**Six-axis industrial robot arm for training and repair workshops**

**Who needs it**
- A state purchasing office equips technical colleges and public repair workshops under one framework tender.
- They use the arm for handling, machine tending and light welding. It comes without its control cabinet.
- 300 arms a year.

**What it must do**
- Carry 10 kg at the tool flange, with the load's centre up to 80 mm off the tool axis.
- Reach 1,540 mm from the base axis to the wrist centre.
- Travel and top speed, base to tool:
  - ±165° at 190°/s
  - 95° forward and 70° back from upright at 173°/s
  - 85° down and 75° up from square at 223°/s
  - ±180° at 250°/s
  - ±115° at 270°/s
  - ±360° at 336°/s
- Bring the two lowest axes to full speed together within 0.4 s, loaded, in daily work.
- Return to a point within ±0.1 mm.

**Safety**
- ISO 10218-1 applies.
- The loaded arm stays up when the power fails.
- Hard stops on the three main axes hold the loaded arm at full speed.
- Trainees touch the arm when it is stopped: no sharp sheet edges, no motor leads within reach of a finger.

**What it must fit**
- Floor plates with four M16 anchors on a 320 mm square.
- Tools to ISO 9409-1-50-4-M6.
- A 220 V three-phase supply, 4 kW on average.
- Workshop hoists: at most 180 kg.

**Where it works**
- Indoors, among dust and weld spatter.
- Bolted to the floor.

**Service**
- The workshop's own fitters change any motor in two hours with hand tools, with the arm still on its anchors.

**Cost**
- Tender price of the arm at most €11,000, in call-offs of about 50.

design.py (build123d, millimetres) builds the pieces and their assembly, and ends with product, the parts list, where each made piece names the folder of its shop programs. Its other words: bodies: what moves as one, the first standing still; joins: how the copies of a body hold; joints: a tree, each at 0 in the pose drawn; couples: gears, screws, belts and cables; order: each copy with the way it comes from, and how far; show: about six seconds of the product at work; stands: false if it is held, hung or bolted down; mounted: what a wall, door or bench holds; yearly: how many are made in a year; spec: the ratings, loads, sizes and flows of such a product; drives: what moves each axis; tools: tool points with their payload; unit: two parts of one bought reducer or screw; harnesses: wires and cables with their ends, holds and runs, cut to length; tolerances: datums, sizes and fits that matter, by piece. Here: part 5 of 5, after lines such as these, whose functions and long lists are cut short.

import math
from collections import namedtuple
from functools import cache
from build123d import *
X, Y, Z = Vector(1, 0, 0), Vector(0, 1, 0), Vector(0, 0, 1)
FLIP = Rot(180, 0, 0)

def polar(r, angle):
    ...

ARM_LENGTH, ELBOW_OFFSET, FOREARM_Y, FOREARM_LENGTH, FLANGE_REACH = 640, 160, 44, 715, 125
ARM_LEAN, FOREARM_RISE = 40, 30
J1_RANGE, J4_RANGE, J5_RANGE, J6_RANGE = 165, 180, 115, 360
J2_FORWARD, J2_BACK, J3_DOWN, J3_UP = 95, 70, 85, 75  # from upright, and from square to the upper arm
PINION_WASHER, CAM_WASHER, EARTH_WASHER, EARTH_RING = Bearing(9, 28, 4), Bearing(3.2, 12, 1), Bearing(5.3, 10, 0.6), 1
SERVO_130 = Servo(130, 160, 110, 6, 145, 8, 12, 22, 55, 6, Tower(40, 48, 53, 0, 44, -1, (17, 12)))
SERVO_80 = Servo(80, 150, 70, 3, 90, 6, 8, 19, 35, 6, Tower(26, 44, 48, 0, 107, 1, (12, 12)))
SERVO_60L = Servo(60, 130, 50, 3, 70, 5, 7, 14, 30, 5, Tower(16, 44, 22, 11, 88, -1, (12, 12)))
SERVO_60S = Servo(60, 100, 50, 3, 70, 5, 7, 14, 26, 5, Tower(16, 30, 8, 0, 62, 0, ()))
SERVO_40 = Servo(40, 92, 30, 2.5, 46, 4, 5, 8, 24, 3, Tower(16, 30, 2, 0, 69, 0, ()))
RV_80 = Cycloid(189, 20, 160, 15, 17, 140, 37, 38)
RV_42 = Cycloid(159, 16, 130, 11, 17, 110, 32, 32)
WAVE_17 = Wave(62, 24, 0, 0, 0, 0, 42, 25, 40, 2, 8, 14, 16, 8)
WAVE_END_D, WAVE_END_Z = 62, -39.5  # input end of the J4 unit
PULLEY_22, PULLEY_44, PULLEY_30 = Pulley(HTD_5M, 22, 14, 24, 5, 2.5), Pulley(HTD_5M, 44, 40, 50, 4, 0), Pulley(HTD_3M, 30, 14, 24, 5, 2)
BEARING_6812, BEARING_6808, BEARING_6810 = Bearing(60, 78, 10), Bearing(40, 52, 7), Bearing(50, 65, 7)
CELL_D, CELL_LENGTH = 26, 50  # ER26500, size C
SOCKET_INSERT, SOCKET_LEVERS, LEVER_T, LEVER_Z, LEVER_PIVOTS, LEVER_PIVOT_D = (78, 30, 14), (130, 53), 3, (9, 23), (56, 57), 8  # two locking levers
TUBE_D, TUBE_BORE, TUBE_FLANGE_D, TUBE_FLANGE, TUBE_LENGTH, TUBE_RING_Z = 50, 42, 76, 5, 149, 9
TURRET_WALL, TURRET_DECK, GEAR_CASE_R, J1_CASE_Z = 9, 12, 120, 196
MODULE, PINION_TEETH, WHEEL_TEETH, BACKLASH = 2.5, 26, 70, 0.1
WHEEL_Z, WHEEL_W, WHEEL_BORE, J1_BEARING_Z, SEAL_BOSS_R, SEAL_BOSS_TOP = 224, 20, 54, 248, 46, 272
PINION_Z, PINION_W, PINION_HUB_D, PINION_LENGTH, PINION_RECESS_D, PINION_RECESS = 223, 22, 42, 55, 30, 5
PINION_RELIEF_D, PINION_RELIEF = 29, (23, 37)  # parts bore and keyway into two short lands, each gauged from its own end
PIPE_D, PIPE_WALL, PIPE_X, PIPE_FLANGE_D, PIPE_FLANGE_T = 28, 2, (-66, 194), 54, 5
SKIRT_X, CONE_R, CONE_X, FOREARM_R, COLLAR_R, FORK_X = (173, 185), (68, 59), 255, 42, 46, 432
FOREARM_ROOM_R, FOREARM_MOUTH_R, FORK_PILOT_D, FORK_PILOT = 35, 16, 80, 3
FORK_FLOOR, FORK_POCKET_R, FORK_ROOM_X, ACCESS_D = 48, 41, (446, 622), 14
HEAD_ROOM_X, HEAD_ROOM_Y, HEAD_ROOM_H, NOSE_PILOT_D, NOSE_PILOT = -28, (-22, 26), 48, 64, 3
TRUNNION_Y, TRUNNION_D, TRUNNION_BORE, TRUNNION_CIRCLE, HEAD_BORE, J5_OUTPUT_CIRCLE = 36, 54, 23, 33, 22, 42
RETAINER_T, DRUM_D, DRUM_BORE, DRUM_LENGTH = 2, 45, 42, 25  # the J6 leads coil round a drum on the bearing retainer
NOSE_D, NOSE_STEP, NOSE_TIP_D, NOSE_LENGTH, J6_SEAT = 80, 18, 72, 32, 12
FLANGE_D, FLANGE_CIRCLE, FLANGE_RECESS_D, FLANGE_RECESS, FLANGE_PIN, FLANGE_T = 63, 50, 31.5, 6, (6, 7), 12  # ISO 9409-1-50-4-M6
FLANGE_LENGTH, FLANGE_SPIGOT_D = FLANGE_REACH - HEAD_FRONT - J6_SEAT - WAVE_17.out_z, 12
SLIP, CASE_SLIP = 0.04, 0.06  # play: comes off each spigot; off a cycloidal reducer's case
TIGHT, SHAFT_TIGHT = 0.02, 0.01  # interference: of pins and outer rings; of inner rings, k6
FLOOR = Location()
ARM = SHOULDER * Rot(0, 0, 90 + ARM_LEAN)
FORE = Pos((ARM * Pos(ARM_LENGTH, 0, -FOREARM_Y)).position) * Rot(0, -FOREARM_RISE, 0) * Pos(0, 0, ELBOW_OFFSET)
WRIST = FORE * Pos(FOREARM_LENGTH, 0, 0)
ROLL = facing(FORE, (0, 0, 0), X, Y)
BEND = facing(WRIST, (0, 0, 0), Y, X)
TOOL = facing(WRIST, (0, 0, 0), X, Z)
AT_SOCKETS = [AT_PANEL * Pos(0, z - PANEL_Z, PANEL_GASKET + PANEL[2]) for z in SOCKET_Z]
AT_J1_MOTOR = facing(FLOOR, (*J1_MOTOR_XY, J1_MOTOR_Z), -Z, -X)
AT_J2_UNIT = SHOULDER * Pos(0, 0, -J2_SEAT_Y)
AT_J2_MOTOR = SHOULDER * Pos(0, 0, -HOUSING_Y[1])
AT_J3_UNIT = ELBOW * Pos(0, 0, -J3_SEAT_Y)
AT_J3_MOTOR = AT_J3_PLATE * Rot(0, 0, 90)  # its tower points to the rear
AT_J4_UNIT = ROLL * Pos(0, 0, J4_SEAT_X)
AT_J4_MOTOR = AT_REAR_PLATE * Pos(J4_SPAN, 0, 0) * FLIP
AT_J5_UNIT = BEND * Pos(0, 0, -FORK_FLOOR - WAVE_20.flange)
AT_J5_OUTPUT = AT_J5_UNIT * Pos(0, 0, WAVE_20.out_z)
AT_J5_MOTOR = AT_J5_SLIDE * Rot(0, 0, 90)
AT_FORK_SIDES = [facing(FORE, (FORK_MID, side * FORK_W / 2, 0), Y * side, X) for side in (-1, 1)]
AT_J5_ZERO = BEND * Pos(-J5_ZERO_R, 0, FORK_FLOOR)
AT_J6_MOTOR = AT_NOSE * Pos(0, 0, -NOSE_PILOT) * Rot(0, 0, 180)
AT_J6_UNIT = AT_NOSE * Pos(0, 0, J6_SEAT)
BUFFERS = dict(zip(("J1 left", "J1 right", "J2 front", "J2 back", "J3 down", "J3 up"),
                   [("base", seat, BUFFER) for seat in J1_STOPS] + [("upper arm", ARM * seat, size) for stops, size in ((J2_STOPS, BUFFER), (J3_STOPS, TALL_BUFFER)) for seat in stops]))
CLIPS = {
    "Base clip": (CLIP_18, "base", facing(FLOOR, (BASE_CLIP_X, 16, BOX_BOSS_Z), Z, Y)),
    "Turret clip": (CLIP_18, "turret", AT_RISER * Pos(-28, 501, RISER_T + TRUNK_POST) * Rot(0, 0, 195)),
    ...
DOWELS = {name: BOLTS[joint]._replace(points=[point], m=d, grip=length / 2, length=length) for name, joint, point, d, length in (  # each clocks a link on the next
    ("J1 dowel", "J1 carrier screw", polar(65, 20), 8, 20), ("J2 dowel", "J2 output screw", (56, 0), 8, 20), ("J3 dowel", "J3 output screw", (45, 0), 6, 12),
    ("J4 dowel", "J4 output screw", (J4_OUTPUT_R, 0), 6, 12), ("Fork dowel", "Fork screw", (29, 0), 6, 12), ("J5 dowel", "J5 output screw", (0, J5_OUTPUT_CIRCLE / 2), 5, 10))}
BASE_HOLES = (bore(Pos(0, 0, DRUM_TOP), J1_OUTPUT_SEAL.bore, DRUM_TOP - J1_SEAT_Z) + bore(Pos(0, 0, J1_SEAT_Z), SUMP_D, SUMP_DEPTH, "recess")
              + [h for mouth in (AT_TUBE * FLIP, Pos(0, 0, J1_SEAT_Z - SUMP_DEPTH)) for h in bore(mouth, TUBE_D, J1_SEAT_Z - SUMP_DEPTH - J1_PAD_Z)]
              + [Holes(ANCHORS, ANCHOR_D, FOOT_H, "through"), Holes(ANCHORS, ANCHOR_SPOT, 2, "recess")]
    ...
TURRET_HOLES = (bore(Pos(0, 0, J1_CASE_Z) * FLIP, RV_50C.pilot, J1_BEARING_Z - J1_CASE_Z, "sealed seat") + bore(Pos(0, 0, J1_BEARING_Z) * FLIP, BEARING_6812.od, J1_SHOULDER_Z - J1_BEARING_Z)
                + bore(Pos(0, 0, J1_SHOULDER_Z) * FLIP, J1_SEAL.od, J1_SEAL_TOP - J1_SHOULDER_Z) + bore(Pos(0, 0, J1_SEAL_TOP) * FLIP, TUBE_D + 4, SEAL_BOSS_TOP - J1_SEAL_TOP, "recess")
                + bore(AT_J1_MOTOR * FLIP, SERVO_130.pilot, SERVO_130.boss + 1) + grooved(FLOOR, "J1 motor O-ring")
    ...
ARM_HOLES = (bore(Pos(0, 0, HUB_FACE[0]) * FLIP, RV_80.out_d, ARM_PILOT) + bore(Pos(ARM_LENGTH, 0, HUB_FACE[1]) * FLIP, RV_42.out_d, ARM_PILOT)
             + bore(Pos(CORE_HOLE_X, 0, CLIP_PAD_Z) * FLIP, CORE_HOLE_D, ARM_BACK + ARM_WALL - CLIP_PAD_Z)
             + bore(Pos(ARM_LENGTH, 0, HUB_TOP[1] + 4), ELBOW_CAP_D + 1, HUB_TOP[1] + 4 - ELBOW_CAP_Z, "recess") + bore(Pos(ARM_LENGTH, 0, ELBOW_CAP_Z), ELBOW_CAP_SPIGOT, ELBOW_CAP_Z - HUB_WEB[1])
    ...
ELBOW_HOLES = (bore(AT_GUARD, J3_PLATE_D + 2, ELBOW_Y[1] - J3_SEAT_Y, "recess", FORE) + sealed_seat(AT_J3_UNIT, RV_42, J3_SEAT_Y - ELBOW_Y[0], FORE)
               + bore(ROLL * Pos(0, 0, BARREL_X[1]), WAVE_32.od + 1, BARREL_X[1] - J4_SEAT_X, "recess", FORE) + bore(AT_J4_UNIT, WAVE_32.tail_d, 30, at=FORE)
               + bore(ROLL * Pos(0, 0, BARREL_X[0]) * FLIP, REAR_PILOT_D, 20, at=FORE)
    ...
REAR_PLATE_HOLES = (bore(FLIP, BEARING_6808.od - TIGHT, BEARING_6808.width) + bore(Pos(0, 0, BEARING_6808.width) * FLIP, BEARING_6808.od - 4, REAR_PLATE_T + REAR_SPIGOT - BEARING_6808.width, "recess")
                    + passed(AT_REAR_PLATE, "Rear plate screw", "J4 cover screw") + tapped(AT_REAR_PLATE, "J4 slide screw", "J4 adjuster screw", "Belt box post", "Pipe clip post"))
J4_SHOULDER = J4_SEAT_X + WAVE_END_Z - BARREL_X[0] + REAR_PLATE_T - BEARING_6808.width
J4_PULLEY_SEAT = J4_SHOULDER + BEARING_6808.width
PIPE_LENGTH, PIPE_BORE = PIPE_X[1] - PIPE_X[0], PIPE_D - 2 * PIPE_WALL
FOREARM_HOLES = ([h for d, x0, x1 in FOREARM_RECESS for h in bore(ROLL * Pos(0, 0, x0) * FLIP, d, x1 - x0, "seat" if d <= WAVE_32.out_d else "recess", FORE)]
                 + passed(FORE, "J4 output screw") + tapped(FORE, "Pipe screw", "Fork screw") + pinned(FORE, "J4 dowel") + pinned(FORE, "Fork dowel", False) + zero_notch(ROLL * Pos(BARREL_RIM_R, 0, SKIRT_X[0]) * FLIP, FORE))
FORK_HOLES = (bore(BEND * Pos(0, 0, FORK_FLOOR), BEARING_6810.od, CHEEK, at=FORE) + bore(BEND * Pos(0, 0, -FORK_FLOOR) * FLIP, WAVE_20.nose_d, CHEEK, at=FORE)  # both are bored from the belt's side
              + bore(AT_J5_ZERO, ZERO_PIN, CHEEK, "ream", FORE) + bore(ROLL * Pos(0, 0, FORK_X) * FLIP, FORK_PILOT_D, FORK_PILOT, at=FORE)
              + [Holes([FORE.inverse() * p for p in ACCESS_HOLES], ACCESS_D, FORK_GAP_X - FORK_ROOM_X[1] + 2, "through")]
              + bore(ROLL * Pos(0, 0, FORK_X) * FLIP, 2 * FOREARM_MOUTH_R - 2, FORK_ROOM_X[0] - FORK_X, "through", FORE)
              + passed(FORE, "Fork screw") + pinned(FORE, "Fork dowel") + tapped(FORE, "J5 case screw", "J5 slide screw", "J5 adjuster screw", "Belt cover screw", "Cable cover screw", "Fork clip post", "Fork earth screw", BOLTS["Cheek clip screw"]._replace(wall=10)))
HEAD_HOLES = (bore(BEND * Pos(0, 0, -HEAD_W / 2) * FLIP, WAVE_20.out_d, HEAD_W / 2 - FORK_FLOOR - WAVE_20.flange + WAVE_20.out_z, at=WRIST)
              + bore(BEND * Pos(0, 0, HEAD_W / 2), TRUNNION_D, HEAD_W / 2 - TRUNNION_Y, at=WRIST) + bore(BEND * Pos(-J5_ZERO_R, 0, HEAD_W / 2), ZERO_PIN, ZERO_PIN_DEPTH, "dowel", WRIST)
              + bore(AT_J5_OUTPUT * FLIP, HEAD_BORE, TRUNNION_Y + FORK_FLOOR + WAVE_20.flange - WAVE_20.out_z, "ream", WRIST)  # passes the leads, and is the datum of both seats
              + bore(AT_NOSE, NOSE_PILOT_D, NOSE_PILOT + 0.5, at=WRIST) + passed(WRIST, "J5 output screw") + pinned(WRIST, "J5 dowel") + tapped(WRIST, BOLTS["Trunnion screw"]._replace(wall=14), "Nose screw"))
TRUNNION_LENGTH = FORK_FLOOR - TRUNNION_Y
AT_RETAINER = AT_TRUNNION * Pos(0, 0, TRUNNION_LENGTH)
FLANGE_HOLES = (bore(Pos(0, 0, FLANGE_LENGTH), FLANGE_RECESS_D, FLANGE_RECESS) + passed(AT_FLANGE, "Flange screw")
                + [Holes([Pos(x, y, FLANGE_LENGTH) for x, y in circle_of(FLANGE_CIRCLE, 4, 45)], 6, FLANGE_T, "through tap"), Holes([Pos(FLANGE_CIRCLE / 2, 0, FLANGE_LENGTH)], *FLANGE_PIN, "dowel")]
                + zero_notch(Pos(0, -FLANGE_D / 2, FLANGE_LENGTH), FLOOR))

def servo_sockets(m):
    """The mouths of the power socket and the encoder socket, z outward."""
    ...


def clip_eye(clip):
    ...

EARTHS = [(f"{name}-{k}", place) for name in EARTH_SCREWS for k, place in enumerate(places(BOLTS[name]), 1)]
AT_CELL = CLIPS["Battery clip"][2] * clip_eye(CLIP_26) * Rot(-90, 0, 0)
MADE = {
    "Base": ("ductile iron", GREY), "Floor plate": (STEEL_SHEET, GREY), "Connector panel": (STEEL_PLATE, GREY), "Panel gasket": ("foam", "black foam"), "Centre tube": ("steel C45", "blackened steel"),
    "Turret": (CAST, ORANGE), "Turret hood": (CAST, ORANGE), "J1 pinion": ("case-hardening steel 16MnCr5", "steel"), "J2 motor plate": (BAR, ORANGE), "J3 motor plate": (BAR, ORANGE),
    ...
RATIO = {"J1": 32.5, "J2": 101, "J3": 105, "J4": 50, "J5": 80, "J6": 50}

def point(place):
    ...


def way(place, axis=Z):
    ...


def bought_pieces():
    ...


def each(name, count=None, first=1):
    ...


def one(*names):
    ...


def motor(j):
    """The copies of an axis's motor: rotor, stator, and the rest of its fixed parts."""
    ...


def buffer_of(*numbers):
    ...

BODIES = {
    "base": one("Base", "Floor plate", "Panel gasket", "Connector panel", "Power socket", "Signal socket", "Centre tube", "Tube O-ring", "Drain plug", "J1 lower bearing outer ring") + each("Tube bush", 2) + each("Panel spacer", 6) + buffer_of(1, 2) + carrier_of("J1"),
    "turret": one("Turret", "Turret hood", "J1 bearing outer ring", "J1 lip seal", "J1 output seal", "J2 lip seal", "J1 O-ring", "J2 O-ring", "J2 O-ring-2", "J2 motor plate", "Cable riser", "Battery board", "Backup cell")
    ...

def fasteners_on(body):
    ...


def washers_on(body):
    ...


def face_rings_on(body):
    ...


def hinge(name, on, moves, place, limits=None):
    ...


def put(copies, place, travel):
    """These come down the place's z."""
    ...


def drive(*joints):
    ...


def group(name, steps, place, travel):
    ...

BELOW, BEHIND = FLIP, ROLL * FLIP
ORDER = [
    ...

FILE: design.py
    *group("plug hood", [{"put": one("J3 plug hood")}, put(one("Guard nut-4"), FORE, 10), *drive("Plug hood stay")], ROLL, 80), *drive("Plug hood screw", "Stay screw"),
    *group("J4 cover", [{"put": one("J4 motor cover")}, put(each("Cover nut", 2), ROLL, 10)], BEND, 90), *drive("J4 cover screw"),
    *group("belt box", [{"put": one("J4 belt box")}, put(one("Box edge strip"), ROLL, 75)], BEHIND, 90), *drive("Belt box screw"),
    put(one("Zero plug"), AT_J5_ZERO, 30),  # the zeros are set by now
    *[step for k, (side, joint) in enumerate(zip(AT_FORK_SIDES, ("Belt cover screw", "Cable cover screw")), 1) for step in (put([f"Fork gasket-{k}"], side, 20), put([f"Fork cover-{k}"], side, 20), *drive(joint))],
]

# The six servo amplifiers, the brake relays and the stop circuit are in the controller's cabinet; the wiring ends at the base's two sockets.
# Rails: U, V, W of each amplifier, 220 V, on the power socket (J1, J2 9 A; J3 4.5 A; J4 2.8 A; J5 1.6 A; J6 1 A), each with its earth core;
# 24 V from each axis's brake relay, on the power socket (0.8 to 0.25 A): a stop cuts the amplifiers and lets the brakes close;
# 5 V, 0.15 A and an RS-485 pair from each amplifier to its encoder, on the signal socket; 3.6 V, 60 uA from the battery board to each encoder.
# Earth: the power socket's two leading PE terminals go to the base and to the panel. From the base, one wire each goes to the upper arm, the elbow and the fork;
# the turret and the wrist head are earthed by their motors' cores, the flange through its bearing. Each encoder cable's screen has a contact of its own at both ends.
WINDINGS = {"J1": (16, 9, 22, 0.8), "J2": (16, 9, 22, 0.8), "J3": (20, 4.5, 22, 0.45), "J4": (22, 2.8, 22, 0.3), "J5": (24, 1.6, 24, 0.3), "J6": (24, 1, 24, 0.25)}  # gauge and amps of motor and brake
EARTH_GAUGE = {"J6": 18}  # where the motor's earth core is heavier than its phases
ENCODER_CORES = [("5V", "red", 0.15), ("0V", "black", 0.15), ("SD+", "blue", 0.02), ("SD-", "white", 0.02)]
DRIVE_PLACES = {"J1": (SERVO_130, AT_J1_MOTOR), "J2": (SERVO_130, AT_J2_MOTOR), "J3": (SERVO_80, AT_J3_MOTOR), "J4": (SERVO_60L, AT_J4_MOTOR), "J5": (SERVO_60S, AT_J5_MOTOR)}
SMALL_PLUGS, KINDS = ("Micro-Fit 2x3", "Nano-Fit 2x4"), ("power", "encoder")  # only inside the fork, behind its gaskets
SEALED_PLUGS = {(17, 12): ("M17 6", "M12 8"), (12, 12): ("M12 power 6", "M12 8")}  # screw-locked, IP67; M12 power is M-coded, 630 V 8 A; a power plug's sixth contact is its leading earth
SCREEN_PIN, WRIST_PLUG_Z = 7, (-33, -19)


def spot(frame, *xyz):
    return point(frame * Pos(*xyz))


def breakout(frame, xyz, along):
    return {"at": spot(frame, *xyz), "along": way(frame, Vector(along).normalized())}


def clip_hold(name):
    size, _, place = CLIPS[name]
    return {"by": f"{name}-1", "at": point(place * clip_eye(size)), "along": way(place, Y), "after": f"{name} screw-1"}


def motor_ends(j):
    m, at = DRIVE_PLACES[j]
    plugs = SEALED_PLUGS.get(m.tower.sockets, SMALL_PLUGS)
    return {f"{j} {kind}": {"on": motor(j)[1], "by": plug, "at": point(at * mouth), "out": way(at * mouth), "row": way(at * mouth, X), "keyed": "marker sleeves, and the branches' lengths"} for kind, plug, mouth in zip(KINDS, plugs, servo_sockets(m))}


def wrist_plugs(side):
    """The pair of inline plugs under the fork's cable cover, where the wrist parts from the arm."""
    return {f"wrist {kind}": {"on": "Wrist fork-1", "by": plug, "at": spot(FORE, 622, FORK_FLOOR + 4, z), "out": way(FORE, X * side), "row": way(FORE), "fitted_in_place": True, **({"mates": f"Arm.wrist {kind}"} if side > 0 else {})} for kind, plug, z in zip(KINDS, SMALL_PLUGS, WRIST_PLUG_Z)}


def power_wires(j, start, first, end):
    gauge, amps, brake_gauge, brake_amps = WINDINGS[j]
    cores = [("U", gauge, "brown", amps), ("V", gauge, "black", amps), ("W", gauge, "grey", amps), ("BK+", brake_gauge, "red", brake_amps), ("BK-", brake_gauge, "blue", brake_amps), ("PE", EARTH_GAUGE.get(j, gauge), "green-yellow", 0)]
    return [["PE" if net == "PE" else f"{j} {net}", f"{start}.{first + k}", f"{end}.{k + 1}", f"AWG{awg} PTFE flex 600 V {colour}", load] for k, (net, awg, colour, load) in enumerate(cores)]


def battery_wires(k, start, first, end):
    return [[net, f"{start}.{first + i}", f"{end}.{5 + i}", f"AWG26 PTFE flex {colour}", 0.001] for i, (net, colour) in enumerate(((f"BAT{k + 1}", "orange"), ("GND", "violet")))]


def sleeved(*via):
    """A closed sleeve is the second insulation wherever a hand can reach motor cores."""
    return {"via": list(via), "cover": "sleeve"}


def earth_ring(screw, out):
    place = dict(EARTHS)[screw]
    return {"on": screw, "by": "ring M5", "at": spot(place, 0, 0, EARTH_WASHER.width), "out": way(place * Rot(0, 0, out), X), "row": way(place), "after": screw}


def earth_terminal(side):
    return {"on": "Power socket-1", "by": "ferrule", "at": spot(AT_SOCKETS[0], side * (SOCKET_INSERT[0] / 2 - 4), 0, -SOCKET_INSERT[2]), "out": way(AT_SOCKETS[0], -Z)}


J5_LOOP = [spot(BEND, *polar(min(25.7 + turn / 60, 36), turn), max(70 - turn / 36, 66 - turn / 64)) for turn in range(45, 766, 45)]  # two turns and a quarter round the drum, which open and close like a clock spring
BONDED = ["arm", "elbow", "fork"]
FED = ["J1", "J2", "J3", "J4", "J5", "wrist"]
HARNESSES = [
    {"name": "Arm", "after": "Flange screw-6",
     "ends": {
         **{kind: {"on": "Connector panel-1", "drawn": f"{kind.title()} socket-1", "by": "heavy-duty 40", "amps": amps, "at": spot(at, 0, 0, -SOCKET_INSERT[2]), "out": way(at, -Z), "fitted_in_place": True, "keyed": "coding pins"} for kind, amps, at in zip(("power", "signal"), (16, 10), AT_SOCKETS)},
         "PE": earth_terminal(-1), "earth": earth_ring("Earth screw-4", 0),
         **{f"{link} bond": earth_ring(f"Earth screw-{k}", out) for k, (link, out) in enumerate(zip(BONDED, (40, -40, 20)), 1)},
         **{f"{link} earth": earth_ring(f"{link.title()} earth screw-1", out) for link, out in zip(BONDED, (-150, 180, 180))},
         "battery": {"board": "Battery board-1", "ref": "J2"},
         **{name: end for j in FED[:5] for name, end in motor_ends(j).items()}, **wrist_plugs(-1)},
     "holds": {
         **{name: clip_hold(name) for name in CLIPS if name not in ("Battery clip", "Cheek clip")},
         "box": breakout(FLOOR, (-245, 0, 36), X), "riser": breakout(FLOOR, (22, 23, 532), (4, 5, 10)), "side": breakout(FLOOR, (18, 80, 562), Y), "J2": breakout(FLOOR, (40, 135, 580), (1, 1, 0)),
         "J1": breakout(FLOOR, (12, 135, 330), Y)},
     "runs": [
         sleeved("power", 230, [-320, -20, 70], [-290, -65, 70], "box"), sleeved("signal", 235, [-320, 30, 110], [-285, 65, 75], "box"), ["PE", 200, [-320, 50, 60], [-255, 66, 45], "earth"],  # slack enough to wire the panel outside the box
         *[["box", length, f"{link} bond"] for link, length in zip(BONDED, (120, 120, 95))], sleeved("box", 30, "Base clip"),
         # The trunk's cores lie loose in their sleeve. A slack turn in the drum shares J1's travel with the upright stretch, which nothing grips.
         sleeved("Base clip", 930, [-140, -15, 36], [-70, -70, 38], [10, -95, 40], [80, -55, 42], [85, 15, 46], [35, 32, 60], [2, 4, 110], [0, 0, 200], [2, 0, 275], [8, -1, 380], "Turret clip"),
         sleeved("Turret clip", 29.9, "riser"), sleeved("riser", 70, "side"), sleeved("side", 68, "J2"), sleeved("J2", 62, "J2 power"), sleeved("J2", 76, "J2 encoder"),
         sleeved("side", 175, [16, 106, 520], "Branch clip"), sleeved("Branch clip", 55, "Motor clip"), sleeved("Motor clip", 92, "J1"), sleeved("J1", 70, "J1 power"), sleeved("J1", 73, "J1 encoder"),
         sleeved("Motor clip", 225, [42, 20, 310], [30, -26, 290], [-22, -34, 282], "Deck clip"), sleeved("Deck clip", 107, [-80, -22, 280], [-92, -32, 308], "battery"), sleeved("riser", 43, "Shoulder clip"),
         sleeved("Shoulder clip", 565, [-30, 90, 630], [-120, 140, 620], [-170, 90, 590], [-90, 20, 580], [-15, -15, 650], "Lower arm clip"), sleeved("Lower arm clip", 45, "Upper arm clip"), ["Upper arm clip", 48, "arm earth"],
         sleeved("Upper arm clip", 490, spot(ARM, 430, 40, -30), spot(ARM, 450, 110, -140), spot(ARM, 540, 110, -150), "Elbow clip"), sleeved("Elbow clip", 45, "Guard clip"),
         sleeved("Guard clip", 95, spot(FORE, -76, 98, -92), "J3 power"), sleeved("Guard clip", 138, spot(FORE, -78, 108, -82), "J3 encoder"),
         sleeved("Guard clip", 116, spot(FORE, -50, 76, -85), "J4 clip"), sleeved("J4 clip", 85, "J4 power"), sleeved("J4 clip", 108, "J4 encoder"), ["J4 clip", 70, "elbow earth"],
         sleeved("Guard clip", 125, "Pipe clip"), ["Pipe clip", 592, spot(FORE, -60, 0, 0), spot(FORE, 200, 0, 0), spot(FORE, 420, 0, 0), "Fork clip"],
         ["Fork clip", 60, "J5 power"], ["Fork clip", 66, "J5 encoder"], ["Fork clip", 180, spot(FORE, 510, 40, 22), spot(FORE, 565, 60, 26), "fork earth"],
         *[["Fork clip", 190, spot(FORE, 510, 40, z + 8), spot(FORE, 565, 62, z), f"wrist {kind}"] for kind, z in zip(KINDS, WRIST_PLUG_Z)]],
     "wires": [*[wire for k, (j, end) in enumerate(zip(WINDINGS, FED)) for wire in power_wires(j, "power", 6 * k + 1, f"{end} power") + battery_wires(k, "battery", 2 * k + 1, f"{end} encoder")],
               ["PE", "PE.1", "earth.1", "2.5 mm2 flex green-yellow"], *[["PE", f"{link} bond.1", f"{link} earth.1", "AWG16 PTFE flex 600 V green-yellow"] for link in BONDED]],
     "cables": [{"kind": "2x2x0.14 screened robot cable", "from": "signal", "to": f"{end} encoder",
                 "cores": [[f"{j} {net}", str(4 * k + i), str(i), colour, amps] for i, (net, colour, amps) in enumerate(ENCODER_CORES, 1)] + [[f"{j} screen", str(25 + k), str(SCREEN_PIN), "screen", 0]]} for k, (j, end) in enumerate(zip(WINDINGS, FED))]},
    {"name": "Wrist", "after": "Flange screw-6",
     "ends": {"J6": {"on": "J6 motor stator-1", "by": "lead", "at": spot(AT_J6_MOTOR, 0, SERVO_40.frame / 2 + SERVO_40.tower.height, -SERVO_40.tower.z), "out": way(BEND), "row": way(ROLL), "pitch": 1}, **wrist_plugs(1)},
     "holds": {"Cheek clip": clip_hold("Cheek clip"), "drum": {"tie": "Bearing retainer-1", **breakout(AT_RETAINER, (DRUM_D / 2 + 3.2, 0, DRUM_LENGTH - 3), Y)}},
     "runs": [["wrist power", 41, "Cheek clip"], ["wrist encoder", 42, "Cheek clip"], sleeved("drum", 500, *J5_LOOP, "Cheek clip"),
              sleeved("J6", 87, spot(BEND, -4, -2, 46), spot(BEND, 0, -11, 63), spot(BEND, 14, -15, 69), "drum")],
     "wires": power_wires("J6", "J6", 1, "wrist power") + battery_wires(5, "J6", 7, "wrist encoder")
     + [[f"J6 {net}", f"J6.{8 + i}", f"wrist encoder.{i}", f"AWG26 PTFE flex {colour}", amps] for i, (net, colour, amps) in enumerate(ENCODER_CORES[:2], 1)],
     "cables": [{"kind": "2x0.14 screened robot cable", "d": 2.6, "from": "J6", "to": "wrist encoder",  # a twisted pair in thin PTFE
                 "cores": [[f"J6 {net}", str(8 + i), str(i), colour, amps] for i, (net, colour, amps) in enumerate(ENCODER_CORES[2:], 3)] + [["J6 screen", "13", str(SCREEN_PIN), "screen", 0]]}]},
    {"name": "Panel", "after": "Panel earth screw-1", "ends": {"PE": earth_terminal(1), "panel": earth_ring("Panel earth screw-1", 180)},
     "runs": [["PE", 67, "panel"]], "wires": [["PE", "PE.1", "panel.1", "2.5 mm2 flex green-yellow"]]},

    {"name": "Cell", "after": "Battery clip screw-1",
     "ends": {"cell": {"on": "Backup cell-1", "by": "lead", "at": spot(AT_CELL, 0, 0, CELL_LENGTH / 2), "out": way(AT_CELL), "row": [1, 0, 0]}, "board": {"board": "Battery board-1", "ref": "J1"}},
     "runs": [["cell", 80, [-116, -92, 300], "board"]], "wires": [["CELL", "cell.1", "board.1", "AWG26 red", 0.001], ["GND", "cell.2", "board.2", "AWG26 black", 0.001]]},
]


def fit(place, d, size, ra=1.6, position=0.04):
    return {"at": point(place), "d": d, "size": size, "ra": ra, "position": position}


def seats(holes, position=0.05):
    """Seats of reducers, motors and bearings are held to H7."""
    found = {(h.d, *point(middle)): fit(middle, h.d, "H7", position=position) for h in holes if "seat" in h.kind for middle in [h.places[0] * Pos(0, 0, -h.depth / 2)]}
    return list(found.values())


def pin_holes(holes):
    return [fit(place * Pos(0, 0, -h.depth / 2), h.d, "H7", position=0.1) for h in holes if h.kind in ("dowel", "gauge", "ream") and h.d < HEAD_BORE for place in h.places]


def rounds(*sizes):
    """Diameters turned on one axis: level, diameter, fit, finish and position."""
    return [fit(Pos(-d / 2, 0, z), d, *size) for z, d, *size in sizes]


JOURNAL = "js6"  # k6, about a diameter that is drawn tight
FITS = {  # the first of each piece is its datum
    **{name: seats(holes, position) + pin_holes(holes) for name, holes, position in (
        ("Base", BASE_HOLES, 0.05), ("Turret", TURRET_HOLES, 0.1), ("Upper arm", ARM_HOLES, 0.1), ("Elbow housing", ELBOW_HOLES, 0.05), ("J4 rear plate", REAR_PLATE_HOLES, 0.05), ("Wrist fork", FORK_HOLES, 0.04))},
    "Wrist head": [fit(WRIST.inverse() * AT_J5_OUTPUT * Pos(0, 0, 3), HEAD_BORE, "H7", position=0.02)] + seats(HEAD_HOLES, 0.02) + pin_holes(HEAD_HOLES),
    "Forearm tube": seats(FOREARM_HOLES) + pin_holes(FOREARM_HOLES) + [fit(Pos(FORK_X + 1, 0, 0), FORK_PILOT_D - SLIP, "h7", position=0.05)],
    "Tool flange": rounds((-1, FLANGE_SPIGOT_D - SLIP, "h7"), (FLANGE_LENGTH - FLANGE_T + 3, FLANGE_D, "h8")) + seats(FLANGE_HOLES) + pin_holes(FLANGE_HOLES),
    "Centre tube": rounds((TUBE_LENGTH - 10, TUBE_D - SLIP, "h7", 0.8)),
    "J1 pinion": rounds(*[((end + relief) / 2, SERVO_130.shaft, "H6", 0.8) for end, relief in zip((PINION_RECESS, PINION_LENGTH), PINION_RELIEF)]),
    "J2 motor plate": rounds((35, RV_80.pilot, "H7"), (3, SERVO_130.pilot, "H7")),
    "J3 motor plate": rounds((40, RV_42.pilot, "H7"), (3, SERVO_80.pilot, "H7")),
    "J4 input shaft": rounds((J4_SHOULDER + 3, BEARING_6808.bore + SHAFT_TIGHT, JOURNAL, 0.8), (-1.5, WAVE_END_D, "H7"), (J4_PULLEY_SEAT + 5, PULLEY_44.bore - SLIP, "h7")),
    "Guide pipe": rounds((PIPE_FLANGE_T / 2, PIPE_FLANGE_D - SLIP, "h7", 1.6, 0.1), (PIPE_LENGTH - 10, PIPE_D, "h11", 1.6, 0.2)),
    "Trunnion": rounds((TRUNNION_LENGTH - 3, BEARING_6810.bore + SHAFT_TIGHT, JOURNAL, 0.8), (2, TRUNNION_D - SLIP, "h7")),
    "Wrist nose": rounds((NOSE_LENGTH - 10, WAVE_17.od, "H7"), (0, SERVO_40.pilot, "H7"), (-NOSE_PILOT / 2, NOSE_PILOT_D - SLIP, "h7")),
}
TOLERANCES = {name: {"general": "ISO 2768-mK", "datums": [fits[0]["at"]], "features": fits} for name, fits in FITS.items()}
J3_POSE = FOREARM_RISE - ARM_LEAN
DRIVES = {"J1": (490, 1225, 190), "J2": (760, 1960, 173), "J3": (265, 800, 223), "J4": (70, 200, 250), "J5": (34, 74, 270), "J6": (11, 23, 336)}  # rated and peak N m, degrees a second

product = {
    "name": "Six-axis industrial robot arm",
    "yearly": 300,
    "pieces": {name: {"folder": name.lower().replace(" ", "_"), "material": material, "finish": finish} for name, (material, finish) in MADE.items()} | bought_pieces(),
    "bodies": {body: copies + fasteners_on(body) + washers_on(body) + face_rings_on(body) for body, copies in BODIES.items()},
    "joins": [[*one(a, b), how] for a, b, how in (  # bought seals, caps, clinch nuts and the centre gear's seats are drawn as fitted, without their oversize
        ("J1 lip seal", "Turret", "press"), ("J1 output seal", "J1 reducer case", "press"), ("J2 lip seal", "Turret", "press"), ("J3 lip seal", "Elbow housing", "press"),
        ("J1 lower bearing outer ring", "J1 reducer carrier", "press"), ("J1 lower bearing inner ring", "J1 centre gear", "press"), ("J1 bearing inner ring", "J1 centre gear", "press"),
        ("J4 bearing outer ring", "J4 rear plate", "press"), ("J4 bearing inner ring", "J4 input shaft", "press"),
        ("J1 bearing outer ring", "Turret", "glue"), ("J5 bearing outer ring", "Wrist fork", "glue"),  # slip fits: retaining compound sets each where its reducer's bearing has put it
        ("J5 bearing inner ring", "Trunnion", "press"), *[(bush, "Centre tube", "press") for bush in each("Tube bush", 2)], ("Core hole cap", "Upper arm", "press"), ("Zero plug", "Wrist fork", "press"),
        *[(cap, "Wrist fork", "press") for cap in each("Access cap", 4)], *[(nut, "J4 motor cover", "press") for nut in each("Cover nut", 2)], *[(nut, "J3 guard", "press") for nut in each("Guard nut", 3)], ("Guard nut-4", "J3 plug hood", "press"),
        *[(*buffer_of(k), "glue") for k in range(1, len(BUFFERS) + 1)], ("Box edge strip", "J4 belt box", "glue"), ("Coil liner", "Wrist fork", "glue"), *[(bush, "Guide pipe", "press") for bush in each("Pipe bush", 2)],
        *[(pin, link, "press") for pin, link in zip(DOWELS, ("Base", "Upper arm", "Upper arm", "Forearm tube", "Wrist fork", "Wrist head"))],
        ("Motor cover lid-1", "Motor cover-1", "weld"), ("Motor cover lid-2", "Motor cover-2", "weld"), ("Backup cell", "Battery clip", "clamp"))],
    "joints": [
        hinge("J1", "base", "turret", Pos(0, 0, J1_CASE_Z), [-J1_RANGE, J1_RANGE]),
        hinge("J2", "turret", "upper arm", AT_J2_UNIT, [-J2_FORWARD - ARM_LEAN, J2_BACK - ARM_LEAN]),
        hinge("J3", "upper arm", "elbow", AT_J3_UNIT, [-J3_DOWN - J3_POSE, J3_UP - J3_POSE]),
        hinge("J4", "elbow", "forearm", AT_J4_UNIT, [-J4_RANGE, J4_RANGE]),
        hinge("J5", "forearm", "wrist", AT_J5_UNIT, [-J5_RANGE, J5_RANGE]),
        hinge("J6", "wrist", "flange", AT_J6_UNIT, [-J6_RANGE, J6_RANGE]),
        *[hinge(body, on, body, place) for body, on, place in (
            ("J1 gear", "turret", Pos(0, 0, WHEEL_Z)), ("J1 rotor", "turret", AT_J1_MOTOR * FLIP), ("J2 rotor", "turret", AT_J2_MOTOR), ("J3 rotor", "elbow", AT_J3_MOTOR),
            ("J4 input", "elbow", AT_J4_UNIT), ("J4 rotor", "elbow", AT_J4_MOTOR * FLIP), ("J5 input", "forearm", AT_J5_UNIT), ("J5 rotor", "forearm", AT_J5_MOTOR * FLIP), ("J6 rotor", "wrist", AT_J6_MOTOR))]],
    "couples": [
        {"follows": "J1 gear", "drive": "J1", "ratio": -RATIO["J1"], "between": one("J1 centre gear", "J1 reducer carrier"), "unit": True},
        {"follows": "J1 rotor", "drive": "J1 gear", "ratio": -WHEEL_TEETH / PINION_TEETH, "between": one("J1 pinion", "J1 centre gear")},
        {"follows": "J2 rotor", "drive": "J2", "ratio": RATIO["J2"], "between": one("J2 input gear", "J2 reducer carrier"), "unit": True},
        {"follows": "J3 rotor", "drive": "J3", "ratio": -RATIO["J3"], "between": one("J3 input gear", "J3 reducer carrier"), "unit": True},
        *[{"follows": body, "drive": j, "ratio": -RATIO[j], "between": one(f"{j} wave generator", f"{j} reducer output"), "unit": True} for j, body in (("J4", "J4 input"), ("J5", "J5 input"), ("J6", "J6 rotor"))],
        {"follows": "J4 rotor", "drive": "J4 input", "between": one("J4 motor pulley", "Large pulley"), "belt": "J4 belt-1"},
        {"follows": "J5 rotor", "drive": "J5 input", "between": each("Small pulley", 2), "belt": "J5 belt-1"}],
    "drives": [{"joint": j, "by": [motor(j)[1], motor(j)[0]], "rated": rated, "peak": peak, "speed": speed, "brake": True} for j, (rated, peak, speed) in DRIVES.items()],
    "tools": [{"on": "Tool flange-1", "at": point(TOOL * Pos(0, 0, FLANGE_REACH)), "payload_kg": 10}],
    "harnesses": HARNESSES,
    "tolerances": TOLERANCES,
    "order": ORDER,
    "show": [
        {"move": {"J1": -50, "J2": -75, "J3": -5, "J5": 40}, "seconds": 1.3},
        {"move": {"J1": -50, "J2": -45, "J3": 10, "J5": 85, "J6": 90}, "seconds": 0.8},
        {"move": {"J1": 120, "J2": -35, "J3": 25, "J4": 90, "J5": 45, "J6": 200}, "seconds": 1.5},
        {"move": {"J1": 120, "J2": -70, "J3": 0, "J4": 0, "J5": 50, "J6": 0}, "seconds": 1.1},
        {"move": {"J1": 0, "J2": 0, "J3": 0, "J4": 0, "J5": 0, "J6": 0}, "seconds": 1.4}],
    "stands": False,
    "mounted": ["Base-1"],
    "spec": {"grams": 150000, "volts": 220, "watts": 4000, "mates": [["Tool flange-1", "PCD 50"]]},
}
